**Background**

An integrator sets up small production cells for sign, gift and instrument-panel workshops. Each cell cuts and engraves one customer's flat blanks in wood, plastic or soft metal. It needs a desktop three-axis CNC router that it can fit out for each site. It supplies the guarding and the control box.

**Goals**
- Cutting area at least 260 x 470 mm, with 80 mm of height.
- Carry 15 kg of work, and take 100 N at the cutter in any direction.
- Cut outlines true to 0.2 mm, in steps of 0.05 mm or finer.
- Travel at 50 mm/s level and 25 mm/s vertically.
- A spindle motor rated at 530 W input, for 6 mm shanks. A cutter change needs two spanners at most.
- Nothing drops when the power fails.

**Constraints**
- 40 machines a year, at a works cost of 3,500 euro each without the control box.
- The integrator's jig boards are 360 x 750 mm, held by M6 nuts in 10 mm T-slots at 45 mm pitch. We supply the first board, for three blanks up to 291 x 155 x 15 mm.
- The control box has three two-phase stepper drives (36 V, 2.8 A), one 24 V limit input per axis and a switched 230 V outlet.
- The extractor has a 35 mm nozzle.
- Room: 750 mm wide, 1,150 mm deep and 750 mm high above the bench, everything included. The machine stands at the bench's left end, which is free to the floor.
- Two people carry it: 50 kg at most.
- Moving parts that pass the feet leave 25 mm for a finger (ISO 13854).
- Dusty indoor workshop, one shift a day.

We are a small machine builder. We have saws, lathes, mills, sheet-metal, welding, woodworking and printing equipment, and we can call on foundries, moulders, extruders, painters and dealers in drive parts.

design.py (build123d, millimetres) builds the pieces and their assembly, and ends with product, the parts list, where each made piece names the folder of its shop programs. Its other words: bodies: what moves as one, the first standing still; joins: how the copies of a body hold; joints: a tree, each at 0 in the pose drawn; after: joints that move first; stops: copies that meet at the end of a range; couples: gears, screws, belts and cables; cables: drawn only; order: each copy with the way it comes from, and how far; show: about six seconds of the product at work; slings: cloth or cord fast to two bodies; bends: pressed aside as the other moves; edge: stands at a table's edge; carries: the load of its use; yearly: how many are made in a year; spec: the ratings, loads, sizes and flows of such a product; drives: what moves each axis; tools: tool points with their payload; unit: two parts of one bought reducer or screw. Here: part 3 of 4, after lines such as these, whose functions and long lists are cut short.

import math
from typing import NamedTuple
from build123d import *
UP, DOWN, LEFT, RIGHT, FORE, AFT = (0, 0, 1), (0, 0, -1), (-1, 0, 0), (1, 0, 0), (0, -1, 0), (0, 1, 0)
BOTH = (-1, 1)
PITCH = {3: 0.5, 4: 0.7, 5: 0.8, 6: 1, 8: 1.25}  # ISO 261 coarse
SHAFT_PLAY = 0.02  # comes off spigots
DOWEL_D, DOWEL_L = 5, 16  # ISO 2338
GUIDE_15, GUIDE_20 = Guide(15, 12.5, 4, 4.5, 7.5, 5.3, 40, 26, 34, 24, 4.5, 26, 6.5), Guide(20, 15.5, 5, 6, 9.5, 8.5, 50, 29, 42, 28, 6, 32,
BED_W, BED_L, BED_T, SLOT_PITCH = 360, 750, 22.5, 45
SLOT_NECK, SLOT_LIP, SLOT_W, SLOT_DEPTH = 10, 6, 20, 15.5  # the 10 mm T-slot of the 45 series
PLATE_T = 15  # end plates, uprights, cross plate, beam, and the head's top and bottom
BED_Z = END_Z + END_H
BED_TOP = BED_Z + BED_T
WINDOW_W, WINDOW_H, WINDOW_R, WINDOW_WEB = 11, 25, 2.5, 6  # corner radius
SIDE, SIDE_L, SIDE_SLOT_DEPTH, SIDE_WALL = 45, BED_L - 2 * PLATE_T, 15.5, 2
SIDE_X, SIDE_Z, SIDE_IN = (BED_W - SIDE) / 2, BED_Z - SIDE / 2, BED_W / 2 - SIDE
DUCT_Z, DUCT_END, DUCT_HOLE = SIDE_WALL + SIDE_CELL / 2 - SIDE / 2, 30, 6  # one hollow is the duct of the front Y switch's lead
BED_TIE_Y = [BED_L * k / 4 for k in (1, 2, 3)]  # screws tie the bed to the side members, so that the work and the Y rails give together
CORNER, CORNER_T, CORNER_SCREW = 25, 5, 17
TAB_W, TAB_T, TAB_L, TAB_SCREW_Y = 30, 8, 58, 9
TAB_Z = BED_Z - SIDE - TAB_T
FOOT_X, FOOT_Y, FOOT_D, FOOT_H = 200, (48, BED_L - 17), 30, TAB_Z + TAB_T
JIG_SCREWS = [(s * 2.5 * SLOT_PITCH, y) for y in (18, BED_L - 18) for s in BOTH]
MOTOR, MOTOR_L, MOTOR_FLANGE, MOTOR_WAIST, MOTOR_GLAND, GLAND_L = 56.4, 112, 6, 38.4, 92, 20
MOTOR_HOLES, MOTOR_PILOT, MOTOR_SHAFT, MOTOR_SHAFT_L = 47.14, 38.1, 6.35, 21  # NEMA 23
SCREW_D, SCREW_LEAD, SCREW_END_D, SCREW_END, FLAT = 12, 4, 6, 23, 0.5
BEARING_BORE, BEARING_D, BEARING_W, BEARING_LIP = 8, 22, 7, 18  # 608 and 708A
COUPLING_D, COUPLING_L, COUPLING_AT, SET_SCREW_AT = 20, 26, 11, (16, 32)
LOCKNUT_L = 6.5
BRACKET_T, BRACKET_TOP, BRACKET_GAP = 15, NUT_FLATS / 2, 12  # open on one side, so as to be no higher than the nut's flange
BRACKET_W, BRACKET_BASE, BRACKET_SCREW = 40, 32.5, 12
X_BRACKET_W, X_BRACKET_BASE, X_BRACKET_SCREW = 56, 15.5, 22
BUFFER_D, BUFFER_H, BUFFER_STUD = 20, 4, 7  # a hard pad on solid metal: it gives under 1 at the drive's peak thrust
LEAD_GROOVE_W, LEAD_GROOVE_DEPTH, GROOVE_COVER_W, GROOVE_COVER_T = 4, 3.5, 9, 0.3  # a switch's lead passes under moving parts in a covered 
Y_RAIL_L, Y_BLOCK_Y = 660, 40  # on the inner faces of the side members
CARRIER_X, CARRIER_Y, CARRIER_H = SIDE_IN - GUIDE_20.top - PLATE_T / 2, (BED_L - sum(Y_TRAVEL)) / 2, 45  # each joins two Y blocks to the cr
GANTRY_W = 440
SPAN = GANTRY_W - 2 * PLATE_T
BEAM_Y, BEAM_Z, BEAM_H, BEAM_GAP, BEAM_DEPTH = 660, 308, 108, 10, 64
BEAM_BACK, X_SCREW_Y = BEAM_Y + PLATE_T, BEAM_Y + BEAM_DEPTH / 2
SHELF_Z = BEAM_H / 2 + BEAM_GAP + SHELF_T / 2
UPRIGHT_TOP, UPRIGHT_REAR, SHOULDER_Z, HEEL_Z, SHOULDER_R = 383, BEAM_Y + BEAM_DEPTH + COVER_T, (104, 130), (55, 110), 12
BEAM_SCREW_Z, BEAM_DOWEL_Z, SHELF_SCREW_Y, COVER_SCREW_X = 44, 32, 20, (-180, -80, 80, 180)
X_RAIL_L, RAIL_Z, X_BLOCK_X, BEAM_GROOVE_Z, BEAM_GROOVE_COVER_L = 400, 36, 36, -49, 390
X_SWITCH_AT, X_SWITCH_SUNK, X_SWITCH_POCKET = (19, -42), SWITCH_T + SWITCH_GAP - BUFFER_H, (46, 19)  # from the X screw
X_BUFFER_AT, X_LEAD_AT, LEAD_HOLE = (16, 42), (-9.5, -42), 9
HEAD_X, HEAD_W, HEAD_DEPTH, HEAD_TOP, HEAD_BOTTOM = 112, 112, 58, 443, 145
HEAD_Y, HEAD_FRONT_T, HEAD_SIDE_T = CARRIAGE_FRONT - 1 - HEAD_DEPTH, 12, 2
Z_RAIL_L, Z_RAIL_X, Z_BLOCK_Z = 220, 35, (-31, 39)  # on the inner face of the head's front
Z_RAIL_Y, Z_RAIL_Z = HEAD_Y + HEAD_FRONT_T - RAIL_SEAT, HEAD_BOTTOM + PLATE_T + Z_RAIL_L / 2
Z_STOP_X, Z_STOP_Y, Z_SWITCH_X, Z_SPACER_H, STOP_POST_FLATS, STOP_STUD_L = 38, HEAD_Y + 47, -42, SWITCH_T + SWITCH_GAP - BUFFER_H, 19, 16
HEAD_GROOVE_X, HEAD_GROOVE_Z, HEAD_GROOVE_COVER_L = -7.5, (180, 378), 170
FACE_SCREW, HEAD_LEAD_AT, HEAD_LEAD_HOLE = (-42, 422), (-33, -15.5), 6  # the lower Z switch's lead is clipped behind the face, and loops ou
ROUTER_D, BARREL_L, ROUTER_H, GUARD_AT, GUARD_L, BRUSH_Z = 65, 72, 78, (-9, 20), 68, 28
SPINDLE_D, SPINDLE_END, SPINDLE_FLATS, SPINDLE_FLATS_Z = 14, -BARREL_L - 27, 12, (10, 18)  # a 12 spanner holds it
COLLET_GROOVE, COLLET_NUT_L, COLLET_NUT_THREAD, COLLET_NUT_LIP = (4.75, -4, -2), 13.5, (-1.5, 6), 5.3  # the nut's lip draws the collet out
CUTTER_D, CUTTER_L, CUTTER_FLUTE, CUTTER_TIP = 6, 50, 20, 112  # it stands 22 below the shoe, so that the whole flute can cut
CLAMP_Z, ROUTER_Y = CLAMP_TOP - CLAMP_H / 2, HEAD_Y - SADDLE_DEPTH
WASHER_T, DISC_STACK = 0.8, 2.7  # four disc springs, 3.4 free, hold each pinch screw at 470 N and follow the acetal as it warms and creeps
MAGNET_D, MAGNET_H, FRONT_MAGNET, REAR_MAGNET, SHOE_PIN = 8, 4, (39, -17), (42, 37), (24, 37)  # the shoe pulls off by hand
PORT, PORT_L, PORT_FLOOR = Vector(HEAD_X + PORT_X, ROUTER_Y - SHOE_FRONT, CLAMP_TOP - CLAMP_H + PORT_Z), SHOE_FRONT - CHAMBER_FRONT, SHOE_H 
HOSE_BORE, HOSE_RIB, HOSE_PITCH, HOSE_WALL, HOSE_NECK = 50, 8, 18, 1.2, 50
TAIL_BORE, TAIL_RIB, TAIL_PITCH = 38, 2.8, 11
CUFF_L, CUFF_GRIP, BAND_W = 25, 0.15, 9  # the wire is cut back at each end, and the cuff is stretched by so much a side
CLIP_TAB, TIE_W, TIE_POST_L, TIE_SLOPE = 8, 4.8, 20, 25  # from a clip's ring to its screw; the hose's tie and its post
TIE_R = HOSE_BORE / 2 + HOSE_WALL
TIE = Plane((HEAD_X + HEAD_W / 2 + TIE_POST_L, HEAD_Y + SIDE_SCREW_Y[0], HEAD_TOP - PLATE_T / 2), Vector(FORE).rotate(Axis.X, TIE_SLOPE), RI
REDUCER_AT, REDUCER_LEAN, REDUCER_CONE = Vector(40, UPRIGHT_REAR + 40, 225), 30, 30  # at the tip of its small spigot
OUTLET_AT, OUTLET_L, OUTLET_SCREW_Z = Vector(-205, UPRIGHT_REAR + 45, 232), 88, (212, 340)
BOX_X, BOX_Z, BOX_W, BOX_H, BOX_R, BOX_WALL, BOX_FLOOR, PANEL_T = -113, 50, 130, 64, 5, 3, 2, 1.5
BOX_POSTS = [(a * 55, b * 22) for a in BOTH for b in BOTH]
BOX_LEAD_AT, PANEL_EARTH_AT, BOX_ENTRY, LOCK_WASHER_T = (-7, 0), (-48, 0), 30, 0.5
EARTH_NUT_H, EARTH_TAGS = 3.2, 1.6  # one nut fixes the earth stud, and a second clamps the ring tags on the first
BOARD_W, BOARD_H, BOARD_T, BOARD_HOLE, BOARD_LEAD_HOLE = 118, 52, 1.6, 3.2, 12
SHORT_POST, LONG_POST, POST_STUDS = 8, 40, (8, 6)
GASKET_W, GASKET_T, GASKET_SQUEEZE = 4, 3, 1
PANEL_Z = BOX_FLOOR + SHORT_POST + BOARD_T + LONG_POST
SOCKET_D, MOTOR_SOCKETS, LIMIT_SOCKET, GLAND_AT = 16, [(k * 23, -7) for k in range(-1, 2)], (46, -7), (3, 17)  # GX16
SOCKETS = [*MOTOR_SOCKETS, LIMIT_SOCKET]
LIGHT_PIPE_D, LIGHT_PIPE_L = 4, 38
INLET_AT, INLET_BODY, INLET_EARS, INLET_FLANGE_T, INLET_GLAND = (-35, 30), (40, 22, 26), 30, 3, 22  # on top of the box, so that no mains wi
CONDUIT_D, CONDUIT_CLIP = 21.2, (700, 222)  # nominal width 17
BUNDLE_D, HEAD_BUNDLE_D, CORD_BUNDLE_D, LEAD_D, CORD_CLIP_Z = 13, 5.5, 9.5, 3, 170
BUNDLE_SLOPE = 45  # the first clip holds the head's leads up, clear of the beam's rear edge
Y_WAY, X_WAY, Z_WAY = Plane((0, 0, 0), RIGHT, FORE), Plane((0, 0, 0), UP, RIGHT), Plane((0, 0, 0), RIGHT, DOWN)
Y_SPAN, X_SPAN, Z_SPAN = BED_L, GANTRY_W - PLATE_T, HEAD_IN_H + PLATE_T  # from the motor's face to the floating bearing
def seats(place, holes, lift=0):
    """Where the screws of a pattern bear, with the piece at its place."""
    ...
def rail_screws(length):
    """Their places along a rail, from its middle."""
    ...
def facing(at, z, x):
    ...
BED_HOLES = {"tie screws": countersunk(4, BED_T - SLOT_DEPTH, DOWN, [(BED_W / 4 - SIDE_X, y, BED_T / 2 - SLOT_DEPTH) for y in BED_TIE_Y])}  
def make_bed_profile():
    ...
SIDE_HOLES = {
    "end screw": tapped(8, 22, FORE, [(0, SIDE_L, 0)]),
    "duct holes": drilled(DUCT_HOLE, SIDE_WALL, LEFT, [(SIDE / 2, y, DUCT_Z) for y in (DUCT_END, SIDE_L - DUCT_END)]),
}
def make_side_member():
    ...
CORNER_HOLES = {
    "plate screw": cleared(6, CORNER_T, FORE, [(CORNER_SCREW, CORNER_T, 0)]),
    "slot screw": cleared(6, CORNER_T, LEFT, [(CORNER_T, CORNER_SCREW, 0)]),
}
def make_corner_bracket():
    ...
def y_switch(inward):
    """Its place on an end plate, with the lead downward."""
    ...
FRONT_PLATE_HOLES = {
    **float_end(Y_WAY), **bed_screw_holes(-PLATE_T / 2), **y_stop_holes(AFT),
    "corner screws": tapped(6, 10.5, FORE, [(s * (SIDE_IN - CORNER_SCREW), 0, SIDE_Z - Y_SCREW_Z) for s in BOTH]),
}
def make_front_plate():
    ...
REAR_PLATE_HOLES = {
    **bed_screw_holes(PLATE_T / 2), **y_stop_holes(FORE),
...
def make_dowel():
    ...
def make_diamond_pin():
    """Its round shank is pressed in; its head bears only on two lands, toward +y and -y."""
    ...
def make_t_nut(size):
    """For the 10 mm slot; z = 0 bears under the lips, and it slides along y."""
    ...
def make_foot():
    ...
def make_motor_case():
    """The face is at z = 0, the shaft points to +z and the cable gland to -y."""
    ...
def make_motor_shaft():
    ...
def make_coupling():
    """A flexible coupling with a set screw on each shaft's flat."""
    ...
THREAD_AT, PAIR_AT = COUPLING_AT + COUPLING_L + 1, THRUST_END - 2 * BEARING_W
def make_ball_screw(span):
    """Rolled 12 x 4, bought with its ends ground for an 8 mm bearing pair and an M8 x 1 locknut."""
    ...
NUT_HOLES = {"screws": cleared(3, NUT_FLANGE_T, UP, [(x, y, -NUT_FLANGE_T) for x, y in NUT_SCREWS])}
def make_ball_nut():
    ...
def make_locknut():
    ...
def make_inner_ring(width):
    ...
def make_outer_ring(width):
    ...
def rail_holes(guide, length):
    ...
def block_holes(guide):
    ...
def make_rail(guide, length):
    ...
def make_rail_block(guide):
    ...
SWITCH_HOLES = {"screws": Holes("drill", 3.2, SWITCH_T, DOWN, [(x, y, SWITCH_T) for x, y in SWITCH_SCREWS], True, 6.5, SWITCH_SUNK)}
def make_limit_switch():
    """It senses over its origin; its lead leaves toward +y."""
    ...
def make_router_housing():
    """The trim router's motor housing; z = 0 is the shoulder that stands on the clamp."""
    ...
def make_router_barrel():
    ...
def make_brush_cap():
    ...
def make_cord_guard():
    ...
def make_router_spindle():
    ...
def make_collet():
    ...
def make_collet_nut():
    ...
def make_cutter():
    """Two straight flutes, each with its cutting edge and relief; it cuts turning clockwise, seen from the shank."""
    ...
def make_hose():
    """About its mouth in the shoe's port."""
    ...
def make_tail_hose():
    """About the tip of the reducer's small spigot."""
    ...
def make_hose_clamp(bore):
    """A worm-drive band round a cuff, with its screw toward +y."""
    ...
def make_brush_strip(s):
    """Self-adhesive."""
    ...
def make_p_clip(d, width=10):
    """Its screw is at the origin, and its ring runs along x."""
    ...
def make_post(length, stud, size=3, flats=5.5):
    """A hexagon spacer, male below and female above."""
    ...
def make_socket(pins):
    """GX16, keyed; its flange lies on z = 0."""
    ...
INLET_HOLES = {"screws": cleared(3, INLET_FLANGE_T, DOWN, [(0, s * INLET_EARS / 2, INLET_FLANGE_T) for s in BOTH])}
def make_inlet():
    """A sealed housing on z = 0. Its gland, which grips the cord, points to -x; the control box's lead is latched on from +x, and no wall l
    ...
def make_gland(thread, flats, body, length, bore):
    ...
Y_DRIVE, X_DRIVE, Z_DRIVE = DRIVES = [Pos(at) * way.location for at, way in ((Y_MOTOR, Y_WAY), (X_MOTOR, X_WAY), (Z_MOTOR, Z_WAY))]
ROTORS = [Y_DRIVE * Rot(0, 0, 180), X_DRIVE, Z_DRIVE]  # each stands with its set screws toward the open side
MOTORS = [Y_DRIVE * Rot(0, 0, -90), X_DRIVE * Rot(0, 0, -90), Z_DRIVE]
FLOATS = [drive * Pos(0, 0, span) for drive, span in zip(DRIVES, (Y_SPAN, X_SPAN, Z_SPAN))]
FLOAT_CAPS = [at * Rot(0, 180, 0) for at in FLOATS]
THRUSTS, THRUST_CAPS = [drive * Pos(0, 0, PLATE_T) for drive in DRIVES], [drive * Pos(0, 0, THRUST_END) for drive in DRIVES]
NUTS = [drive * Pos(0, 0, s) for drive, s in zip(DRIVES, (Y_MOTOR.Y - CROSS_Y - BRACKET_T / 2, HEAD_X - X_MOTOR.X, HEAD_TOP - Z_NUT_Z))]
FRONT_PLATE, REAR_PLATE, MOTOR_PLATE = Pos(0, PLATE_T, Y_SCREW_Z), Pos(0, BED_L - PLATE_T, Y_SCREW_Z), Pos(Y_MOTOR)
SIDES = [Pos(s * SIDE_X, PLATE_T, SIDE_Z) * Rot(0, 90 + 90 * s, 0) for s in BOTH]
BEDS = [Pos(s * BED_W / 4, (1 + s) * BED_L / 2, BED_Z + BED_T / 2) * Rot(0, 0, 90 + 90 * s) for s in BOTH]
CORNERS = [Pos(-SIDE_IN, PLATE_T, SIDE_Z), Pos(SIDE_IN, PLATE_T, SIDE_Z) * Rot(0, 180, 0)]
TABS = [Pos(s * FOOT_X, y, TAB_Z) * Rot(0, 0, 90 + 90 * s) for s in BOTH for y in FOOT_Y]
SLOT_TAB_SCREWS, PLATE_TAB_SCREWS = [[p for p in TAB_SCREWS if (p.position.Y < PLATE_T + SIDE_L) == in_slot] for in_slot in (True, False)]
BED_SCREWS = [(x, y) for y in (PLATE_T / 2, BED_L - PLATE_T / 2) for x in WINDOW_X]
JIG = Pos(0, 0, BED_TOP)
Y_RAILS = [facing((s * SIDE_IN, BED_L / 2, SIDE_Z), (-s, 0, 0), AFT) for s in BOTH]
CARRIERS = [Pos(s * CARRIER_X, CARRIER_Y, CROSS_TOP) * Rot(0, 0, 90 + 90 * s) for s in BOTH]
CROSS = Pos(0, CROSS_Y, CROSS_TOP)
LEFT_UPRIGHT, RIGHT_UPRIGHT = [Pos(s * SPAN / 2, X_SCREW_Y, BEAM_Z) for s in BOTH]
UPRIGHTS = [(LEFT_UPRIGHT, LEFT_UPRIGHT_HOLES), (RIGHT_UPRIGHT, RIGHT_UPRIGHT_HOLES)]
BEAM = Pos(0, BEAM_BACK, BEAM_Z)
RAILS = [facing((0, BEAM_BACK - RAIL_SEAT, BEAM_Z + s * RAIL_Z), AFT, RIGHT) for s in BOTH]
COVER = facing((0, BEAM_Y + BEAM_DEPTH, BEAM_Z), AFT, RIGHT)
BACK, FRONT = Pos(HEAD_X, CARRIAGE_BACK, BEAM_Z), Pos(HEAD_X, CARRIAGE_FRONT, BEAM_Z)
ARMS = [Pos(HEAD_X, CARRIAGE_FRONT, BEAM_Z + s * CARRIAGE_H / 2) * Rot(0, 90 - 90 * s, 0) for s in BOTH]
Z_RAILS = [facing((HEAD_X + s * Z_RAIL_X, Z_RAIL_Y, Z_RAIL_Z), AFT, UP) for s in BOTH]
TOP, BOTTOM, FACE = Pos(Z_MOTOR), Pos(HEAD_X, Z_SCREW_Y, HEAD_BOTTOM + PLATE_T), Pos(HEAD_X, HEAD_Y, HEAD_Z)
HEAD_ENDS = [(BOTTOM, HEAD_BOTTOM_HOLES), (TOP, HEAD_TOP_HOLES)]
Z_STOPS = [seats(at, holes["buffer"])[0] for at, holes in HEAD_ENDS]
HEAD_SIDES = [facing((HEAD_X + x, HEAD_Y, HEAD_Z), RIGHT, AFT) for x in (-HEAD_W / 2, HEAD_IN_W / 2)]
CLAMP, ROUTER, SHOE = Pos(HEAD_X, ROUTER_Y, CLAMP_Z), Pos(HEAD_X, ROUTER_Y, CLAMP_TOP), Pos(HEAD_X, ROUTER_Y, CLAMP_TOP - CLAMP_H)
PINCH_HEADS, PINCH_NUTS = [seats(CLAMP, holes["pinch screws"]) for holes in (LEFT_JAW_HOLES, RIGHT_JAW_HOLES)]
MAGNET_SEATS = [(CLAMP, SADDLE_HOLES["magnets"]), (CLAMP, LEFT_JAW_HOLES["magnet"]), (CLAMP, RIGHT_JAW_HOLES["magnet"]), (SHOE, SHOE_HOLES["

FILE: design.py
PINNED = [(CROSS, CROSS_HOLES["dowels"]), (BEAM, BEAM_HOLES["left dowels"]), (BEAM, BEAM_HOLES["right dowels"]), (CLAMP, SADDLE_HOLES["dowels"]),
          (FACE, HEAD_FRONT_HOLES["bottom dowels"]), (FACE, HEAD_FRONT_HOLES["top dowels"])]
PIN_SEATS = [p for at, holes in PINNED for p in seats(at, holes, -DOWEL_L / 2)]
DOWELS = PIN_SEATS[::2]  # each has a diamond pin as its partner, whose lands stand square to the line between the two
DIAMOND_PINS = [facing(p.position, Plane(p).z_dir, p.position - partner.position) for partner, p in zip(DOWELS, PIN_SEATS[1::2])]
REDUCER, OUTLET = Pos(REDUCER_AT), Pos(OUTLET_AT)
MOTOR_ENDS = [(MOTOR_PLATE, MOTOR_PLATE_HOLES), (LEFT_UPRIGHT, LEFT_UPRIGHT_HOLES), (TOP, HEAD_TOP_HOLES)]
SWITCHES = [FRONT_PLATE * y_switch(AFT), REAR_PLATE * y_switch(FORE), BOTTOM * z_switch(-1, 0), TOP * z_switch(1, -PLATE_T)] + [
    facing((s * (SPAN / 2 + X_SWITCH_SUNK), X_SCREW_Y + X_SWITCH_AT[0], BEAM_Z + X_SWITCH_AT[1]), (-s, 0, 0), (0, 0, -s)) for s in BOTH]
BOX = facing((BOX_X, BED_L, BOX_Z), AFT, RIGHT)
BOARD, PANEL = BOX * Pos(0, 0, BOX_FLOOR + SHORT_POST), BOX * Pos(0, 0, PANEL_Z)
INLET = BOX * facing((INLET_AT[0], -BOX_H / 2, INLET_AT[1]), FORE, RIGHT)
CONDUIT_FITTING, MOTOR_ENTRY = seats(BOX, BOX_HOLES["conduit fitting"])[0], seats(PANEL, LID_HOLES["motor gland"])[0]
HEAD_CLIP, HEAD_EARTH = [facing(at.position, AFT, UP) for at in seats(TOP, HEAD_TOP_HOLES["rear screws"])]
FACE_CLIP, HEAD_BUSH = facing(seats(FACE, HEAD_FRONT_HOLES["clip screw"])[0].position, AFT, UP), seats(TOP, HEAD_TOP_HOLES["lead hole"])[0]
CORD_CLIP, GANTRY_EARTH = [facing(at.position, AFT, DOWN) for at in seats(LEFT_UPRIGHT, LEFT_UPRIGHT_HOLES["cord and earth screws"])]
EARTH, BASE_EARTH = seats(PANEL, LID_HOLES["earth stud"])[0], seats(REAR_PLATE, REAR_PLATE_HOLES["earth screw"])[0]
BUNDLE_CLIPS = [facing((x, UPRIGHT_REAR, BEAM_Z + SHELF_Z), AFT, way) for x, way in ((COVER_SCREW_X[1], Vector(LEFT).rotate(Axis.Y, -BUNDLE_SLOPE)), (COVER_SCREW_X[0], RIGHT))]
SIDE_CLIP = facing((-GANTRY_W / 2, CONDUIT_CLIP[0] + CONDUIT_D / 2 + CLIP_TAB, CONDUIT_CLIP[1]), LEFT, DOWN)
REDUCER_SCREWS = seats(REDUCER, REDUCER_HOLES["screws"])
COVER_SCREWS = [p for p in seats(COVER, COVER_HOLES["screws"]) if all((p.position - taken.position).length > CLIP_TAB for taken in BUNDLE_CLIPS + REDUCER_SCREWS)]

if __name__ == "__main__":
    m3x12, arm_screw, m4x16, m4x20 = make_cap_screw(3, 12), make_countersunk_screw(4, 14), make_cap_screw(4, 16), make_cap_screw(4, 20)
    m5x12, m5x16, m5x20, m6x16 = make_cap_screw(5, 12), make_cap_screw(5, 16), make_cap_screw(5, 20), make_cap_screw(6, 16)
    m6x14, m6x20, m6x25, button, long_button = make_cap_screw(6, 14), make_cap_screw(6, 20), make_cap_screw(6, 25), make_button_screw(4, 8), make_button_screw(4, 12)
    flat_screw, set_screw, dowel, t_nut, rail_nut, tie_nut = make_countersunk_screw(3, 10), make_set_screw(4, 6), make_dowel(), make_t_nut(6), make_t_nut(5), make_t_nut(4)
    bed, side, corner, tab, foot = make_bed_profile(), make_side_member(), make_corner_bracket(), make_foot_tab(), make_foot()
    housing, thrust_cap, float_cap, nut_bracket, nut_shim = make_thrust_housing(), make_thrust_cap(), make_float_cap(), make_nut_bracket(), make_nut_shim()
    case, shaft, coupling, locknut, ball_nut = make_motor_case(), make_motor_shaft(), make_coupling(), make_locknut(), make_ball_nut()
    y_rail, rail, z_rail = make_rail(GUIDE_20, Y_RAIL_L), make_rail(GUIDE_15, X_RAIL_L), make_rail(GUIDE_15, Z_RAIL_L)
    y_block, rail_block, carrier, shelf, arm, head_side = make_rail_block(GUIDE_20), make_rail_block(GUIDE_15), make_y_carrier(), make_beam_shelf(), make_carriage_arm(), make_head_side()
    buffer, z_buffer, spacer, stop_post = make_buffer(BUFFER_STUD), make_buffer(BUFFER_STUD + Z_SPACER_H), make_buffer_spacer(), make_stop_post()
    switch, socket, lock_washer, magnet, tail_clamp = make_limit_switch(), make_socket(4), make_ring(8, 4.3, LOCK_WASHER_T), turned((MAGNET_D, 0, MAGNET_H)), make_hose_clamp(TAIL_BORE)

    assembly = Compound(children=[
        FRONT_PLATE * make_front_plate(),  # Front plate-1
        REAR_PLATE * make_rear_plate(),  # Rear plate-1
        MOTOR_PLATE * make_motor_plate(),  # Motor plate-1
        *[at * side for at in SIDES],  # Side member

        *[p * make_lead_bush(DUCT_HOLE, SIDE_WALL) for p in seats(SIDES[0], SIDE_HOLES["duct holes"])],  # Duct bush
        *[at * corner for at in CORNERS],  # Corner bracket
        *[at * bed for at in BEDS],  # Bed profile
        JIG * make_jig(),  # Jig-1
        *[at * tab for at in TABS],  # Foot tab
        *[at * Pos(0, 0, -TAB_Z) * foot for at in TABS],  # Foot
        *[at * Pos(0, 0, -4) * make_nut(8, 13, 4) for at in TABS],  # Foot nut
        *[facing((x, y, BED_Z + SLOT_LIP), DOWN, RIGHT) * t_nut for x, y in BED_SCREWS],  # T-nut
        *[Pos(x, y, BED_TOP - SLOT_LIP) * t_nut for x, y in JIG_SCREWS],  # T-nut
        *[facing(p.position + Vector(0, 0, TAB_T + SLOT_LIP), DOWN, RIGHT) * t_nut for p in SLOT_TAB_SCREWS],  # T-nut
        *[facing((s * (SIDE_IN + SLOT_LIP), PLATE_T + CORNER_SCREW, SIDE_Z), (-s, 0, 0), UP) * t_nut for s in BOTH],  # T-nut
        *[facing((x, y, BED_Z - WINDOW_WEB), DOWN, RIGHT) * m6x16 for x, y in BED_SCREWS],  # Bed screw
        *[Pos(s * SIDE_X, y, BED_Z - SLOT_LIP) * tie_nut for s in BOTH for y in BED_TIE_Y],  # Bed tie nut
        *[p * make_countersunk_screw(4, 16) for at in BEDS for p in seats(at, BED_HOLES["tie screws"])],  # Bed tie screw
        *[p * m6x20 for p in seats(JIG, JIG_HOLES["slot screws"])],  # Jig screw
        *[p * m6x20 for p in SLOT_TAB_SCREWS],  # Tab screw
        *[p * m6x16 for p in PLATE_TAB_SCREWS],  # Rear tab screw
        *[p * m6x14 for name in ("slot screw", "plate screw") for at in CORNERS for p in seats(at, CORNER_HOLES[name])],  # Corner screw
        *[p * make_cap_screw(8, 25) for p in seats(REAR_PLATE, REAR_PLATE_HOLES["side screws"])],  # Side screw
        *[p * m5x20 for p in seats(MOTOR_PLATE, MOTOR_PLATE_HOLES["fixing screws"])],  # Motor plate screw
        *[at * y_rail for at in Y_RAILS],  # Y rail
        *[at * Pos(x, 0, -SLOT_LIP) * Rot(0, 0, 90) * rail_nut for at in Y_RAILS for x in rail_screws(Y_RAIL_L)],  # Y rail nut
        *[p * m5x20 for at in Y_RAILS for p in seats(at, rail_holes(GUIDE_20, Y_RAIL_L)["screws"])],  # Y rail screw
        *[p * buffer for p in seats(FRONT_PLATE, FRONT_PLATE_HOLES["buffers"])],  # Y front buffer
        *[p * buffer for p in seats(REAR_PLATE, REAR_PLATE_HOLES["buffers"])],  # Y rear buffer

        *[at * case for at in MOTORS],  # Motor
        *[at * shaft for at in ROTORS],  # Motor shaft
        *[p * m4x16 for at, holes in MOTOR_ENDS for p in seats(at, holes["motor screws"], MOTOR_FLANGE)],  # Motor screw
        *[at * coupling for at in ROTORS],  # Coupling
        *[at * facing((0, FLAT - d / 2 - 6, s), FORE, RIGHT) * set_screw for s, d in zip(SET_SCREW_AT, (MOTOR_SHAFT, SCREW_END_D)) for at in ROTORS],  # Set screw
        ROTORS[0] * make_ball_screw(Y_SPAN),  # Y ball screw-1
        ROTORS[1] * make_ball_screw(X_SPAN),  # X ball screw-1
        ROTORS[2] * make_ball_screw(Z_SPAN),  # Z ball screw-1
        NUTS[0] * ball_nut,  # Y ball nut-1
        NUTS[1] * ball_nut,  # X ball nut-1
        NUTS[2] * ball_nut,  # Z ball nut-1
        *[at * nut_bracket for at in NUTS[::2]],  # Nut bracket
        *[at * facing((0, -BRACKET_BASE, BRACKET_T / 2), FORE, RIGHT) * nut_shim for at in NUTS[::2]],  # Nut shim
        NUTS[1] * make_x_nut_bracket(),  # X nut bracket-1
        NUTS[1] * facing((0, -X_BRACKET_BASE, BRACKET_T / 2), FORE, RIGHT) * make_x_nut_shim(),  # X nut shim-1
        *[p * m3x12 for at in NUTS for p in seats(at, NUT_HOLES["screws"])],  # Nut screw
        *[at * housing for at in THRUSTS],  # Thrust housing
        *[p * m4x16 for at, holes in MOTOR_ENDS for p in seats(at, holes["housing screws"])],  # Housing screw
        *[at * Pos(0, 0, PAIR_AT) * make_outer_ring(2 * BEARING_W) for at in DRIVES],  # Thrust bearing outer
        *[at * Pos(0, 0, PAIR_AT) * make_inner_ring(2 * BEARING_W) for at in ROTORS],  # Thrust bearing inner
        *[at * Pos(0, 0, PAIR_AT) * locknut for at in ROTORS],  # Locknut
        *[at * thrust_cap for at in THRUST_CAPS],  # Thrust cap
        *[p * flat_screw for at in THRUST_CAPS for p in seats(at, THRUST_CAP_HOLES["screws"])],  # Thrust cap screw
        *[at * make_outer_ring(BEARING_W) for at in FLOATS],  # Float bearing outer
        *[at * make_inner_ring(BEARING_W) for at in FLOATS],  # Float bearing inner
        *[at * float_cap for at in FLOAT_CAPS],  # Float cap
        *[p * flat_screw for at in FLOAT_CAPS for p in seats(at, FLOAT_CAP_HOLES["screws"])],  # Float cap screw
        *[at * switch for at in SWITCHES],  # Limit switch
        *[p * m3x12 for at in SWITCHES for p in seats(at, SWITCH_HOLES["screws"])],  # Switch screw

        CROSS * make_cross_plate(),  # Cross plate-1
        *[at * Pos(CARRIER_Y - BED_L / 2 + s * Y_BLOCK_Y, 0, 0) * y_block for at in Y_RAILS for s in BOTH],  # Y block
        *[at * carrier for at in CARRIERS],  # Y carrier
        *[p * m5x20 for at in CARRIERS for p in seats(at, CARRIER_HOLES["block screws"])],  # Y block screw
        *[p * m6x20 for p in seats(CROSS, CROSS_HOLES["carrier screws"])],  # Carrier screw
        *[p * m5x20 for p in seats(CROSS, CROSS_HOLES["bracket screws"])],  # Y bracket screw
        LEFT_UPRIGHT * make_left_upright(),  # Left upright-1
        RIGHT_UPRIGHT * make_right_upright(),  # Right upright-1
        *[p * m6x25 for p in seats(CROSS, CROSS_HOLES["upright screws"])],  # Upright screw
        *[p * dowel for p in DOWELS + seats(CLAMP, SADDLE_HOLES["shoe pins"], -DOWEL_L / 2)],  # Dowel
        *[p * make_diamond_pin() for p in DIAMOND_PINS],  # Diamond pin
        BEAM * make_beam_plate(),  # Beam plate-1
        BEAM * facing((0, 0, BEAM_GROOVE_Z), AFT, RIGHT) * make_groove_cover(BEAM_GROOVE_COVER_L),  # Beam groove cover-1
        *[p * m6x25 for at, holes in UPRIGHTS for p in seats(at, holes["beam screws"])],  # Beam screw
        *[Pos(0, X_SCREW_Y, BEAM_Z + s * SHELF_Z) * Rot(0, 90 + 90 * s, 0) * shelf for s in BOTH],  # Beam shelf
        *[p * m4x16 for at, holes in UPRIGHTS for p in seats(at, holes["shelf screws"])],  # Shelf screw
        COVER * make_beam_cover(),  # Beam cover-1
        *[p * button for p in COVER_SCREWS],  # Cover screw
        *[at * rail for at in RAILS],  # Rail
        *[p * m4x20 for at in RAILS for p in seats(at, rail_holes(GUIDE_15, X_RAIL_L)["screws"])],  # Rail screw
        *[p * buffer for at, holes in UPRIGHTS for p in seats(at, holes["buffer"])],  # X buffer
        *[at * make_p_clip(BUNDLE_D) for at in BUNDLE_CLIPS],  # Cable clip
        SIDE_CLIP * make_p_clip(CONDUIT_D),  # Conduit clip-1
        CORD_CLIP * make_p_clip(CORD_BUNDLE_D),  # Cord clip-1
        HEAD_CLIP * make_p_clip(HEAD_BUNDLE_D),  # Lead clip-1
        *[at * Pos(0, 0, 1) * button for at in (*BUNDLE_CLIPS, SIDE_CLIP, CORD_CLIP, HEAD_CLIP, TIE.location)],  # Clip screw
        Pos(0, BEAM_Y + 0.5, BEAM_Z - BEAM_H / 2 - BEAM_GAP) * make_brush_strip(1),  # Lower brush strip-1
        Pos(0, BEAM_Y + 0.5, BEAM_Z + BEAM_H / 2 + BEAM_GAP) * Rot(0, 180, 0) * make_brush_strip(-1),  # Upper brush strip-1

        *[at * Pos(HEAD_X + s * X_BLOCK_X, 0, 0) * rail_block for at in RAILS for s in BOTH],  # Rail block
        BACK * make_carriage_back(),  # Carriage back-1
        *[p * m4x16 for p in seats(BACK, BACK_HOLES["block screws"])],  # X block screw
        *[p * m5x12 for p in seats(BACK, BACK_HOLES["bracket screws"])],  # X bracket screw
        *[at * arm for at in ARMS],  # Carriage arm
        *[p * arm_screw for name in ("back screws", "front screws") for at in ARMS for p in seats(at, ARM_HOLES[name])],  # Arm screw
        FRONT * make_carriage_front(),  # Carriage front-1
        *[at * Pos(BEAM_Z + z - Z_RAIL_Z, 0, 0) * rail_block for at in Z_RAILS for z in Z_BLOCK_Z],  # Z block
        *[p * make_cap_screw(4, 35) for p in seats(FRONT, CARRIAGE_FRONT_HOLES["block screws"])],  # Z block screw
        *[p * m5x12 for p in seats(FRONT, CARRIAGE_FRONT_HOLES["bracket screws"])],  # Z bracket screw
        *[p * make_set_screw(6, STOP_STUD_L) for p in seats(FRONT, CARRIAGE_FRONT_HOLES["post studs"], STOP_STUD_L / 2)],  # Post stud
        *[Pos(p.position) * stop_post for p in seats(FRONT, CARRIAGE_FRONT_HOLES["post studs"])],  # Stop post

        TOP * make_head_top(),  # Head top-1
        BOTTOM * make_head_bottom(),  # Head bottom-1
        FACE * make_head_front(),  # Head front-1
        *[p * m5x20 for at, holes in HEAD_ENDS for p in seats(at, holes["front screws"])],  # Head screw
        *[at * z_rail for at in Z_RAILS],  # Z rail
        *[p * m4x16 for at in Z_RAILS for p in seats(at, rail_holes(GUIDE_15, Z_RAIL_L)["screws"])],  # Z rail screw
        *[at * spacer for at in Z_STOPS],  # Buffer spacer
        Z_STOPS[0] * Pos(0, 0, Z_SPACER_H) * z_buffer,  # Z lower buffer-1
        Z_STOPS[1] * Pos(0, 0, Z_SPACER_H) * z_buffer,  # Z upper buffer-1
        facing((HEAD_X + HEAD_GROOVE_X, HEAD_Y + HEAD_FRONT_T, sum(HEAD_GROOVE_Z) / 2), AFT, UP) * make_groove_cover(HEAD_GROOVE_COVER_L),  # Head groove cover-1
        FACE_CLIP * make_p_clip(LEAD_D, 6),  # Face clip-1
        FACE_CLIP * Pos(0, 0, 1) * make_button_screw(4, 14),  # Face screw-1
        HEAD_BUSH * make_lead_bush(HEAD_LEAD_HOLE, PLATE_T),  # Head lead bush-1
        *[at * head_side for at in HEAD_SIDES],  # Head side
        *[p * Pos(0, 0, -HEAD_SIDE_T) * Rot(180, 0, 0) * button for p in seats(HEAD_SIDES[0], HEAD_SIDE_HOLES["screws"])],  # Head side screw
        *[p * button for p in seats(HEAD_SIDES[1], HEAD_SIDE_HOLES["screws"])[:-1]],  # Head side screw
        CLAMP * make_saddle(),  # Saddle-1
        *[p * m5x16 for p in seats(FACE, HEAD_FRONT_HOLES["saddle screws"])],  # Saddle screw
        CLAMP * make_left_jaw(),  # Left jaw-1
        CLAMP * make_right_jaw(),  # Right jaw-1
        *[p * make_cap_screw(5, 60) for p in seats(CLAMP, SADDLE_HOLES["jaw screws"])],  # Jaw screw
        *[p * make_ring(9, 4.3, WASHER_T) for p in PINCH_HEADS + PINCH_NUTS],  # Pinch washer
        *[p * Pos(0, 0, WASHER_T) * make_ring(10, 4.2, DISC_STACK) for p in PINCH_HEADS],  # Disc springs
        *[p * Pos(0, 0, WASHER_T + DISC_STACK) * make_cap_screw(4, 65) for p in PINCH_HEADS],  # Pinch screw
        *[p * Pos(0, 0, WASHER_T) * make_nylon_nut(4, 7) for p in PINCH_NUTS],  # Pinch nut
        SHOE * make_dust_shoe(),  # Dust shoe-1
        *[p * magnet for at, holes in MAGNET_SEATS for p in seats(at, holes, -MAGNET_H)],  # Magnet
        ROUTER * make_router_housing(),  # Router housing-1
        ROUTER * make_router_barrel(),  # Router barrel-1
        *[ROUTER * facing((0, s * 35, BRUSH_Z), (0, s, 0), RIGHT) * make_brush_cap() for s in BOTH],  # Router brush cap
        ROUTER * Pos(*GUARD_AT, ROUTER_H) * make_cord_guard(),  # Router cord guard-1
        ROUTER * make_router_spindle(),  # Router spindle-1
        ROUTER * Pos(0, 0, SPINDLE_END) * make_collet(),  # Collet-1
        ROUTER * Pos(0, 0, SPINDLE_END) * make_collet_nut(),  # Collet nut-1
        Pos(HEAD_X, ROUTER_Y, CUTTER_TIP) * make_cutter(),  # Cutter-1

        Pos(PORT) * make_hose(),  # Hose-1
        Pos(PORT) * make_hose_sleeve(),  # Hose sleeve-1
        *[p * make_tapping_screw() for p in seats(SHOE, SHOE_HOLES["sleeve screws"])],  # Sleeve screw
        TIE.location * Pos(0, 0, -TIE_POST_L) * make_post(TIE_POST_L, 8, 4, 7),  # Tie post-1
        TIE.location * make_p_clip(2 * TIE_R, TIE_W),  # Hose tie-1
        REDUCER * make_hose_reducer(),  # Hose reducer-1
        REDUCER * make_tail_hose(),  # Tail hose-1
        OUTLET * make_hose_outlet(),  # Hose outlet-1
        *[p * long_button for p in REDUCER_SCREWS + seats(OUTLET, OUTLET_HOLES["screws"])],  # Fitting screw
        REDUCER * REDUCER_AXIS.location * Pos(0, 0, REDUCER_L - CUFF_L / 2) * make_hose_clamp(HOSE_BORE),  # Hose clamp-1
        *[at * Pos(0, 0, CUFF_L / 2) * tail_clamp for at in (REDUCER * REDUCER_AXIS.location, OUTLET)],  # Tail clamp

        BOX * make_socket_box(),  # Socket box-1
        *[BOX * Pos(x, y, BOX_FLOOR) * make_post(SHORT_POST, POST_STUDS[0]) for x, y in BOX_POSTS],  # Short post
        BOARD * make_limit_board(),  # Limit board-1
        *[BOARD * Pos(x, y, BOARD_T) * make_post(LONG_POST, POST_STUDS[1]) for x, y in BOX_POSTS],  # Long post
        PANEL * make_socket_panel(),  # Socket panel-1
        PANEL * Pos(0, 0, -GASKET_T) * make_panel_gasket(),  # Panel gasket-1
        *[p * make_button_screw(3, 6) for p in seats(PANEL, LID_HOLES["screws"])],  # Panel screw
        *[p * make_light_pipe() for p in seats(PANEL, LID_HOLES["lamps"])],  # Light pipe
        *[PANEL * Pos(x, y, PANEL_T) * socket for x, y in MOTOR_SOCKETS],  # Motor socket
        PANEL * Pos(*LIMIT_SOCKET, PANEL_T) * make_socket(5),  # Limit socket-1
        *[PANEL * Pos(x, y, -3) * Rot(0, 0, 30) * make_nut(SOCKET_D, 19, 3) for x, y in SOCKETS],  # Socket nut
        INLET * make_inlet(),  # Mains inlet-1
        *[p * m3x12 for p in seats(INLET, INLET_HOLES["screws"])],  # Inlet screw
        *[facing(p.position, DOWN, RIGHT) * make_nylon_nut(3, 5.5) for p in seats(BOX, BOX_HOLES["inlet screws"], -BOX_WALL)],  # Inlet nut
        CONDUIT_FITTING * make_gland(20, 25, 25, 24, 17),  # Conduit fitting-1
        CONDUIT_FITTING * Pos(0, 0, -BOX_WALL - 5) * make_nut(20, 24, 5),  # Conduit nut-1
        MOTOR_ENTRY * make_gland(12, 15, 15, 18, 6),  # Cable gland-1
        MOTOR_ENTRY * Pos(0, 0, -PANEL_T - 4) * make_nut(12, 15, 4),  # Gland nut-1
        EARTH * long_button,  # Earth stud-1
        EARTH * Pos(0, 0, -PANEL_T - LOCK_WASHER_T) * lock_washer,  # Earth washer-1
        *[EARTH * Pos(0, 0, -PANEL_T - LOCK_WASHER_T - EARTH_NUT_H - z) * make_nut(4, 7, EARTH_NUT_H) for z in (0, EARTH_TAGS + EARTH_NUT_H)],  # Earth nut
        HEAD_EARTH * lock_washer,  # Earth washer-2
        GANTRY_EARTH * lock_washer,  # Earth washer-3
        BASE_EARTH * lock_washer,  # Earth washer-4
        HEAD_EARTH * Pos(0, 0, LOCK_WASHER_T) * button,  # Head earth screw-1
        *[at * Pos(0, 0, LOCK_WASHER_T) * button for at in (GANTRY_EARTH, BASE_EARTH)],  # Frame earth screw
        BOX * Pos(*BOX_LEAD_AT, BOX_FLOOR) * make_lead_bush(LEAD_HOLE, BOX_FLOOR + PLATE_T),  # Lead bush-1
    ])


# ================================================================ product
def copies(name, *numbers):
    """copies("Rail", 1, 2) names Rail-1 to Rail-2; one number names one copy."""
    return [f"{name}-{k}" for k in range(numbers[0], numbers[-1] + 1)]


def nth(name, k, each=1):
    """The k-th set of so many copies; the drives count 0 for Y, 1 for X and 2 for Z."""
    return copies(name, k * each + 1, (k + 1) * each)


def pins(*numbers):
    """The dowels of these numbers, with their diamond pins."""
    return copies("Dowel", *numbers) + copies("Diamond pin", *numbers)


def put(names, way=None, travel=40):
    return {"put": [names] if isinstance(names, str) else names, **({"from": list(way), "travel": travel} if way else {})}


def aside(name, steps, way, travel):
    return [{"group": name, "steps": steps}, put("@" + name, way, travel)]

def thread(d, start, end, male=False, pitch=None):
    return {"male": male, "d": d, "pitch": pitch or PITCH[d], "from": list(start), "to": list(end)}


def threads(table):
    return [thread(h.d, p, Vector(p) + Vector(h.into) * h.depth) for h in table.values() if h.kind == "tap" for p in h.at]


def made(name, material, finish, holes=None, **more):
    return {name: {"folder": name.lower().replace(" ", "_"), "material": material, "finish": finish, **({"threads": threads(holes)} if holes and threads(holes) else {}), **more}}


def unit(name, finish, material, grams, **more):
    return {"bought": name, "finish": finish, "material": material, "grams": grams, **more}


def standard(name, *pieces, finish="blackened steel"):
    return {piece: {"bought": name, "finish": finish} for piece in pieces}


def guide_pieces(rail_name, block_name, guide, length, grams_a_mm, block_grams):
    name = f"linear guide EGR{guide.rail_w} {length} long with two EGH{guide.rail_w}SA blocks"
    return {rail_name: unit(name, "steel", "steel", round(grams_a_mm * length)), block_name: unit(name, "steel", "steel", block_grams, threads=threads(block_holes(guide)))}


def buffer_pieces(stud, *names):
    return {name: unit(f"polyurethane buffer {BUFFER_D} x {BUFFER_H}, 90 Shore A, with stud M6 x {stud}", "black rubber", "TPU", 6, threads=[thread(6, (0, 0, 0), (0, 0, -stud), True)])
            for name in names}


ALLOY, PROFILE, SHEET, ACETAL, NYLON = "aluminium 6061-T6", "aluminium 6063-T6", "aluminium 5052-H32", "acetal (POM)", "PA12"
WHITE, GREY, BLACK, BARE, NATURAL, DYED = "#e4e4e0 paint", "#b4b6b4 paint", "#161618 paint", "aluminium", "#eeeeea plastic", "black plastic"
STEPPER = "NEMA 23 stepper motor 1.9 N m 2.8 A 36 V with terminal cover and gland"
ROUTER_UNIT = "trim router motor 230 V 530 W 30000 rpm, 65 mm barrel, ER11 spindle, with switch, double insulated"
PAIR = "angular-contact ball bearing pair 708A DB 8x22x14 sealed"
AXES = {"Y": (Y_WAY, Y_SPAN, "base", "gantry"), "X": (X_WAY, X_SPAN, "gantry", "carriage"), "Z": (Z_WAY, Z_SPAN, "head", "carriage")}  # with the bodies of its motor and its nut

PIECES = {
    **made("Front plate", ALLOY, WHITE, FRONT_PLATE_HOLES), **made("Rear plate", ALLOY, WHITE, REAR_PLATE_HOLES), **made("Motor plate", ALLOY, BLACK, MOTOR_PLATE_HOLES),
    **made("Side member", PROFILE, BARE, SIDE_HOLES), **made("Corner bracket", PROFILE, BARE), **made("Bed profile", PROFILE, BARE), **made("Foot tab", ALLOY, WHITE, TAB_HOLES),
    **made("Jig", "MDF", "#f4f4f2 plastic", inside="MDF"),  # melamine on its two faces only, with bare edges
    **made("Thrust housing", ALLOY, BARE, THRUST_HOLES), **made("Thrust cap", ALLOY, BARE), **made("Float cap", ALLOY, BARE),
    **made("Nut bracket", ALLOY, BARE, BRACKET_HOLES), **made("X nut bracket", ALLOY, BARE, X_BRACKET_HOLES), **made("Nut shim", SHEET, BARE), **made("X nut shim", SHEET, BARE),
    **made("Y carrier", ALLOY, BARE, CARRIER_HOLES), **made("Buffer spacer", ALLOY, BARE), **made("Stop post", ALLOY, BARE, STOP_POST_HOLES),
    **made("Cross plate", ALLOY, BLACK), **made("Left upright", ALLOY, WHITE, LEFT_UPRIGHT_HOLES), **made("Right upright", ALLOY, WHITE, RIGHT_UPRIGHT_HOLES),
    **made("Beam plate", ALLOY, GREY, BEAM_HOLES), **made("Beam shelf", ALLOY, WHITE, SHELF_HOLES), **made("Beam cover", SHEET, BLACK),
    **made("Carriage back", ALLOY, BLACK, BACK_HOLES), **made("Carriage front", ALLOY, BLACK, CARRIAGE_FRONT_HOLES), **made("Carriage arm", ALLOY, BLACK),
    **made("Head top", ALLOY, BLACK, HEAD_TOP_HOLES), **made("Head bottom", ALLOY, BLACK, HEAD_BOTTOM_HOLES), **made("Head front", ALLOY, BLACK, HEAD_FRONT_HOLES),
    **made("Head side", SHEET, BLACK), **made("Saddle", ALLOY, BLACK, SADDLE_HOLES),
    **made("Left jaw", ACETAL, NATURAL, LEFT_JAW_HOLES), **made("Right jaw", ACETAL, NATURAL, RIGHT_JAW_HOLES), **made("Dust shoe", ACETAL, NATURAL),
    **made("Hose sleeve", NYLON, DYED), **made("Hose reducer", NYLON, DYED), **made("Hose outlet", NYLON, DYED),
    **made("Socket box", NYLON, DYED), **made("Socket panel", SHEET, BLACK), **made("Panel gasket", "foam", "black rubber"), **made("Limit board", "FR4", "green plastic"),

    "Motor": unit(STEPPER, BLACK, "steel", 1080), "Motor shaft": unit(STEPPER, "steel", "steel", 22),
    "Coupling": unit("flexible shaft coupling 20 x 26, bores 6.35 and 6, 2 N m", BARE, "aluminium", 20,
                     threads=[thread(4, (0, -d / 2, s), (0, -COUPLING_D / 2, s)) for s, d in zip(SET_SCREW_AT, (MOTOR_SHAFT, SCREW_END_D))]),
    **{f"{name} ball screw": unit(f"ball screw 1204 x {span - SCREW_END + 9} with nut SFK1204", "steel", "steel", round(0.76 * span),
                                  threads=[thread(8, (0, 0, THREAD_AT), (0, 0, PAIR_AT + 1), True, 1)]) for name, (way, span, *bodies) in AXES.items()},
    **{f"{name} ball nut": unit(f"ball screw 1204 x {span - SCREW_END + 9} with nut SFK1204", "steel", "steel", 85) for name, (way, span, *bodies) in AXES.items()},
    "Thrust bearing outer": unit(PAIR, "steel", "steel", 16), "Thrust bearing inner": unit(PAIR, "steel", "steel", 8),
    **standard("BEARING 608", "Float bearing outer", "Float bearing inner", finish="steel"),
    "Locknut": unit("self-locking bearing nut M8x1", "blackened steel", "steel", 5, threads=[thread(8, (0, 0, -LOCKNUT_L), (0, 0, 0), pitch=1)]),
    **guide_pieces("Y rail", "Y block", GUIDE_20, Y_RAIL_L, 2.08, 150), **guide_pieces("Rail", "Rail block", GUIDE_15, X_RAIL_L, 1.25, 90),
    **guide_pieces("Z rail", "Z block", GUIDE_15, Z_RAIL_L, 1.25, 90),
    **buffer_pieces(BUFFER_STUD, "Y front buffer", "Y rear buffer", "X buffer"), **buffer_pieces(BUFFER_STUD + Z_SPACER_H, "Z lower buffer", "Z upper buffer"),
    "Limit switch": unit("inductive proximity switch 30 x 18 x 10, shielded for flush mounting, 5 mm on all metals, 24 V two-wire NC, with lead", "#d8b020 plastic", "ABS", 20),
    "Foot": unit("levelling foot 30 with M8 stud", "zinc steel", "steel", 45, threads=[thread(8, (0, 0, 19), (0, 0, FOOT_H), True)]),
    **{name: unit(f"T-slot nut M{size} for a 10 mm slot", "zinc steel", "steel", 13, threads=[thread(size, (0, 0, 4), (0, 0, -6))])
       for name, size in (("T-nut", 6), ("Y rail nut", 5), ("Bed tie nut", 4))},
    "Router housing": unit(ROUTER_UNIT, "#1b5a66 plastic", "PA6-GF30", 450), "Router barrel": unit(ROUTER_UNIT, BARE, "aluminium", 700),
    "Router brush cap": unit(ROUTER_UNIT, "black plastic", "bakelite", 3), "Router cord guard": unit(ROUTER_UNIT, "black rubber", "rubber", 12),
    "Router spindle": unit(ROUTER_UNIT, "steel", "steel", 70, threads=[thread(SPINDLE_D, (0, 0, SPINDLE_END), (0, 0, SPINDLE_END + SPINDLE_FLATS_Z[0] - 1), True, 0.75)]),
    "Collet nut": unit("collet nut ER11 A, M14x0.75", "blackened steel", "steel", 12, threads=[thread(SPINDLE_D, *[(0, 0, z) for z in COLLET_NUT_THREAD], pitch=0.75)]),
    "Cutter": unit("carbide router cutter 6 x 20 x 50, two flutes, right-hand", "steel", "steel", 8),
    "Collet": unit("spring collet ER11, 6 mm", "blackened steel", "spring steel", 6),
    "Disc springs": unit("four disc springs 10 x 4.2 x 0.6, 0.85 high, in series, DIN 2093", "blackened steel", "spring steel", 1), **standard("MAGNET 8x4", "Magnet", finish="nickel"),
    "Hose": unit(f"wire-ribbed suction hose, {HOSE_BORE} bore", "#5c5a60 plastic", "TPU", 220, flexible=True),
    "Tail hose": unit(f"wire-ribbed suction hose, {TAIL_BORE} bore", "#66666c plastic", "TPU", 110, flexible=True),
    "Hose clamp": unit("worm-drive hose clamp 40-60, DIN 3017", "steel", "stainless steel", 18), "Tail clamp": unit("worm-drive hose clamp 32-50, DIN 3017", "steel", "stainless steel", 16),
    "Hose tie": unit("screw-mount cable tie 4.8 x 200", "black plastic", "PA6", 1.5),
    **{f"{name} brush strip": unit("self-adhesive brush strip seal, 10 high", "black plastic", "PA6", 4, flexible=True) for name in ("Lower", "Upper")},
    **{f"{name} groove cover": unit(f"self-adhesive cover strip {GROOVE_COVER_W} x {GROOVE_COVER_T} x {length}", "black plastic", "PC", 1)
       for name, length in (("Beam", BEAM_GROOVE_COVER_L), ("Head", HEAD_GROOVE_COVER_L))},
    **{name: unit(f"P-clip {d}", "black plastic", "PA6", 1)
       for name, d in (("Face clip", LEAD_D), ("Lead clip", HEAD_BUNDLE_D), ("Cord clip", CORD_BUNDLE_D), ("Cable clip", BUNDLE_D), ("Conduit clip", CONDUIT_D))},
    **{name: unit(f"hexagon spacer M{size} x {length}, male and female", "blackened steel", "steel", grams,
                  threads=[thread(size, (0, 0, 0), (0, 0, -stud), True), thread(size, (0, 0, length), (0, 0, length - 2 * size))])
       for name, size, length, stud, grams in (("Short post", 3, SHORT_POST, POST_STUDS[0], 2), ("Long post", 3, LONG_POST, POST_STUDS[1], 8), ("Tie post", 4, TIE_POST_L, 8, 7))},
    **{name: unit(f"keyed panel connector GX16, {pins} pins, 5 A", "nickel", "zinc", 10, threads=[thread(SOCKET_D, (0, 0, 0), (0, 0, -9), True, 1)])
       for name, pins in (("Motor socket", 4), ("Limit socket", 5))},
    "Mains inlet": unit("latching industrial mains inlet 3+PE, 250 V 10 A, IP65, in a surface housing with cord gland", "black plastic", "PA6", 35),
    "Light pipe": unit(f"light pipe {LIGHT_PIPE_D} x {LIGHT_PIPE_L} with flat head", "clear", "PC", 0.6),
    "Socket nut": unit("panel nut M16x1", "nickel", "brass", 3, threads=[thread(SOCKET_D, (0, 0, 0), (0, 0, 3), pitch=1)]),
    "Conduit fitting": unit("conduit gland M20 for corrugated conduit, 17 bore", "black plastic", "PA6", 10, threads=[thread(20, (0, 0, 0), (0, 0, -8), True, 1.5)]),
    "Conduit nut": unit("gland locknut M20x1.5", "black plastic", "PA6", 2, threads=[thread(20, (0, 0, 0), (0, 0, 5), pitch=1.5)]),
    **{name: unit(f"rubber grommet sleeve for a {hole} mm hole", "black rubber", "rubber", 1) for name, hole in (("Lead bush", LEAD_HOLE), ("Head lead bush", HEAD_LEAD_HOLE), ("Duct bush", DUCT_HOLE))},
    "Earth washer": unit("toothed lock washer DIN 6798 A M4", "zinc steel", "spring steel", 0.2),
    "Cable gland": unit("cable gland M12x1.5", "black plastic", "PA6", 4, threads=[thread(12, (0, 0, 0), (0, 0, -8), True, 1.5)]),
    "Gland nut": unit("gland locknut M12x1.5", "black plastic", "PA6", 1, threads=[thread(12, (0, 0, 0), (0, 0, 4), pitch=1.5)]),
    **standard("ISO4762 M3x12", "Nut screw", "Switch screw", "Inlet screw"), **standard("ISO4762 M4x35", "Z block screw"), **standard("ISO4762 M4x65", "Pinch screw"),
    **standard("ISO4762 M4x16", "Motor screw", "Housing screw", "Shelf screw", "X block screw", finish="zinc steel"), **standard("ISO4762 M4x16", "Z rail screw"),
    **standard("ISO4762 M4x20", "Rail screw", finish="zinc steel"), **standard("ISO4762 M5x12", "X bracket screw", "Z bracket screw"), **standard("ISO4762 M5x16", "Saddle screw"),
    **standard("ISO4762 M5x20", "Motor plate screw", "Y bracket screw", "Y rail screw", "Y block screw", "Head screw"), **standard("ISO4762 M5x60", "Jaw screw"),
    **standard("ISO4762 M6x14", "Corner screw"), **standard("ISO4762 M6x16", "Bed screw", "Rear tab screw"), **standard("ISO4762 M6x25", "Upright screw", "Beam screw"),
    **standard("ISO4762 M6x20", "Jig screw", "Tab screw", "Carrier screw"), **standard("ISO4762 M8x25", "Side screw"),
    **standard("ISO10642 M3x10", "Thrust cap screw", "Float cap screw"), **standard("ISO10642 M4x14", "Arm screw"), **standard("ISO10642 M4x16", "Bed tie screw"),
    **standard("ISO4026 M4x6", "Set screw"), **standard("ISO4026 M6x16", "Post stud"), **standard("TAPPING 2.9x9.5", "Sleeve screw", finish="zinc steel"),
    **standard("ISO7380 M4x8", "Cover screw", "Clip screw", "Head side screw"), **standard("ISO7380 M3x6", "Panel screw"), **standard("ISO7380 M4x12", "Fitting screw"),
    **standard("ISO7380 M4x8", "Head earth screw", "Frame earth screw", finish="zinc steel"), **standard("ISO7380 M4x12", "Earth stud", finish="zinc steel"),
    **standard("ISO7380 M4x14", "Face screw", finish="zinc steel"), **standard("ISO7089 M4", "Pinch washer"), **standard("ISO10511 M4", "Pinch nut"),
    **standard("ISO4032 M4", "Earth nut", finish="zinc steel"), **standard("ISO10511 M3", "Inlet nut", finish="zinc steel"),
    **standard("ISO4035 M8", "Foot nut", finish="zinc steel"), **standard("ISO2338 5x16", "Dowel", finish="steel"),
    "Diamond pin": unit(f"diamond locating pin {DOWEL_D} x {DOWEL_L}, hardened and ground, shank p6, head {DOWEL_D - SHAFT_PLAY}", "steel", "steel", 2),
}


def stator_side(k):
    """The pieces of drive k that stand with its motor."""
    return [c for name, each in (("Motor", 1), ("Motor screw", 4), ("Thrust housing", 1), ("Housing screw", 4), ("Thrust bearing outer", 1), ("Thrust cap", 1), ("Thrust cap screw", 4),
                                 ("Float bearing outer", 1), ("Float cap", 1), ("Float cap screw", 3)) for c in nth(name, k, each)]


def rotor(k, name):
    return [f"{name} ball screw-1", f"Set screw-{k + 1}", f"Set screw-{k + 4}", *[f"{piece}-{k + 1}" for piece in ("Motor shaft", "Coupling", "Locknut", "Thrust bearing inner", "Float bearing inner")]]


BODIES = {
    "base": [],
    "gantry": ["Cross plate-1", "Left upright-1", "Right upright-1", "Beam plate-1", "Beam groove cover-1", "Beam cover-1", "Y ball nut-1", "Nut bracket-1", "Nut shim-1", *stator_side(1),
               *copies("Y block", 1, 4), *copies("Y carrier", 1, 2), *copies("Y block screw", 1, 8), *copies("Carrier screw", 1, 6), *copies("Y bracket screw", 1, 2), *nth("Nut screw", 0, 4),
               *copies("Upright screw", 1, 6), *pins(1, 4), *copies("Beam screw", 1, 4), *copies("Beam shelf", 1, 2), *copies("Shelf screw", 1, 8), *copies("Cover screw", 1, 4),
               *copies("Rail", 1, 2), *copies("Rail screw", 1, 14), *copies("X buffer", 1, 2), *copies("Limit switch", 5, 6), *copies("Switch screw", 9, 12),
               *copies("Cable clip", 1, 2), "Conduit clip-1", "Cord clip-1", *copies("Clip screw", 1, 4), "Earth washer-3", "Frame earth screw-1", "Lower brush strip-1", "Upper brush strip-1",
               "Hose reducer-1", "Hose outlet-1", *copies("Fitting screw", 1, 4), "Hose-1", "Tail hose-1", "Hose clamp-1", *copies("Tail clamp", 1, 2)],
    "carriage": ["Carriage back-1", "Carriage front-1", "X ball nut-1", "X nut bracket-1", "X nut shim-1", "Z ball nut-1", "Nut bracket-2", "Nut shim-2", *copies("Nut screw", 5, 12),
                 *copies("Rail block", 1, 4), *copies("X block screw", 1, 8), *copies("X bracket screw", 1, 2), *copies("Carriage arm", 1, 2), *copies("Arm screw", 1, 12),
                 *copies("Z block", 1, 4), *copies("Z block screw", 1, 8), *copies("Z bracket screw", 1, 2), *copies("Stop post", 1, 2), *copies("Post stud", 1, 2)],
    "head": ["Head top-1", "Head bottom-1", "Head front-1", "Saddle-1", "Left jaw-1", "Right jaw-1", "Dust shoe-1", "Router housing-1", "Router barrel-1", "Router cord guard-1",
             *stator_side(2), *copies("Router brush cap", 1, 2), *copies("Head screw", 1, 8), *copies("Z rail", 1, 2), *copies("Z rail screw", 1, 8), *copies("Buffer spacer", 1, 2),
             "Z lower buffer-1", "Z upper buffer-1", *copies("Head side", 1, 2), *copies("Head side screw", 1, 11), *copies("Saddle screw", 1, 4), *copies("Jaw screw", 1, 4),
             *copies("Pinch screw", 1, 2), *copies("Pinch washer", 1, 4), *copies("Disc springs", 1, 2), *copies("Pinch nut", 1, 2), *copies("Magnet", 1, 8), *pins(5, 7), *copies("Dowel", 8, 9),
             *copies("Limit switch", 3, 4), *copies("Switch screw", 5, 8), "Head groove cover-1", "Face clip-1", "Face screw-1", "Head lead bush-1", "Lead clip-1", *copies("Clip screw", 5, 6),
             "Earth washer-2", "Head earth screw-1", "Hose sleeve-1", *copies("Sleeve screw", 1, 2), "Tie post-1", "Hose tie-1"],
    **{f"{name} rotor": rotor(k, name) for k, name in enumerate(AXES)},
    "spindle": ["Router spindle-1", "Collet-1", "Collet nut-1", "Cutter-1"],
}


def ways(name):
    """Along a screw away from its motor, back toward the motor, and toward the side where its set screws are reached."""
    k = list(AXES).index(name)
    return k, tuple(AXES[name][0].z_dir), tuple(-AXES[name][0].z_dir), tuple(round(v) for v in -Plane(ROTORS[k]).y_dir)


def screw_steps(name, bracket_copy):
    """A ball screw with its nut, bracket and fixed bearing."""
    k, on, back, side = ways(name)
    return [put([f"{name} ball screw-1", f"{name} ball nut-1"]), put(bracket_copy, on, AXES[name][1]), put(nth("Nut screw", k, 4), back, 20), put(nth("Thrust cap", k), back, 50),
            put(nth("Thrust bearing outer", k) + nth("Thrust bearing inner", k), back, 50), put(nth("Thrust housing", k), back, 50), put(nth("Thrust cap screw", k, 4), on, 20),
            put(nth("Locknut", k), back, 50)]


def float_steps(name):
    k, on, back, side = ways(name)
    return [put(nth("Float bearing outer", k) + nth("Float bearing inner", k), back, 20), put(nth("Float cap", k), back, 20), put(nth("Float cap screw", k, 3), back, 20)]


def motor_steps(name):
    k, on, back, side = ways(name)
    motor = [put(nth("Motor", k) + nth("Motor shaft", k)), put(nth("Coupling", k), on, 30), put(f"Set screw-{k + 1}", side, 20)]
    return [put(nth("Housing screw", k, 4), back, 30), *aside(f"{name} motor", motor, back, 60), put(nth("Motor screw", k, 4), back, 130), put(f"Set screw-{k + 4}", side, 30)]


def guide_steps(rail, block, k, screws, way, shifts):
    """A rail with its two blocks, which are pushed aside to uncover its screws."""
    blocks = nth(block, k, 2)
    return [put(nth(rail, k) + blocks, way), {**put(nth(f"{rail} screw", k, screws), way), "aside": dict(zip(blocks, shifts))}]


def side_steps(k, inward):
    """A side member with its T-nuts, corner bracket and tabs."""
    return [put(nth("Side member", k)), put(copies("T-nut", 13 + 3 * k, 15 + 3 * k) + nth("Y rail nut", k, 11) + nth("Bed tie nut", k, 3), FORE, BED_L), put(f"T-nut-{19 + k}", FORE, 60),
            put(nth("Corner bracket", k), inward), put(nth("Corner screw", k), inward), put(nth("Foot tab", k, 2), DOWN), put(nth("Tab screw", k, 3), DOWN)]


def carrier_steps(k, inward):
    return [*guide_steps("Y rail", "Y block", k, 11, inward, ([0, 10, 0], [0, -10, 0])), put(nth("Y carrier", k), inward), put(nth("Y block screw", k, 4), inward)]


def switch_steps(k, way):
    return [put(nth("Limit switch", k), way, 20), put(nth("Switch screw", k, 2), way, 20)]


CLAMP_STEPS = [
    put("Saddle-1"), put(["Left jaw-1", "Right jaw-1"], FORE), put(copies("Jaw screw", 1, 4), AFT, 70), put(pins(5), AFT),
    put(copies("Dowel", 8, 9) + copies("Magnet", 1, 4), DOWN),
]
HEAD_STEPS = [
    put("Head front-1"), *[step for k in (1, 0) for step in guide_steps("Z rail", "Z block", k, 4, AFT, ([0, 0, -8], [0, 0, -14]))],
    *aside("clamp", CLAMP_STEPS, FORE, 40), put(copies("Saddle screw", 1, 4), AFT), put(["Head groove cover-1", "Face clip-1"], AFT), put("Face screw-1", AFT),
    *aside("carriage front", [put("Carriage front-1"), put(copies("Post stud", 1, 2), UP), put(copies("Stop post", 1, 2), UP), put("Nut shim-2", FORE),
                              *aside("Z screw", screw_steps("Z", "Nut bracket-2"), FORE, 60), put(copies("Z bracket screw", 1, 2), AFT)], AFT, 60),
    put(copies("Z block screw", 1, 8), AFT), put(pins(6), DOWN), put(pins(7), UP),
    *aside("head bottom", [put("Head bottom-1"), *float_steps("Z"), put("Buffer spacer-1", UP), put("Z lower buffer-1", UP), *switch_steps(2, UP)], DOWN, 40),
    *aside("head top", [put("Head top-1"), put("Head lead bush-1", UP), put("Buffer spacer-2", DOWN), put("Z upper buffer-1", DOWN), *switch_steps(3, DOWN)], UP, 40),
    put(copies("Head screw", 1, 4), DOWN), put(copies("Head screw", 5, 8), UP), *motor_steps("Z"),
    put("Head side-1", LEFT), put(copies("Head side screw", 1, 6), LEFT), put("Head side-2", RIGHT), put(copies("Head side screw", 7, 11) + ["Tie post-1"], RIGHT),
]
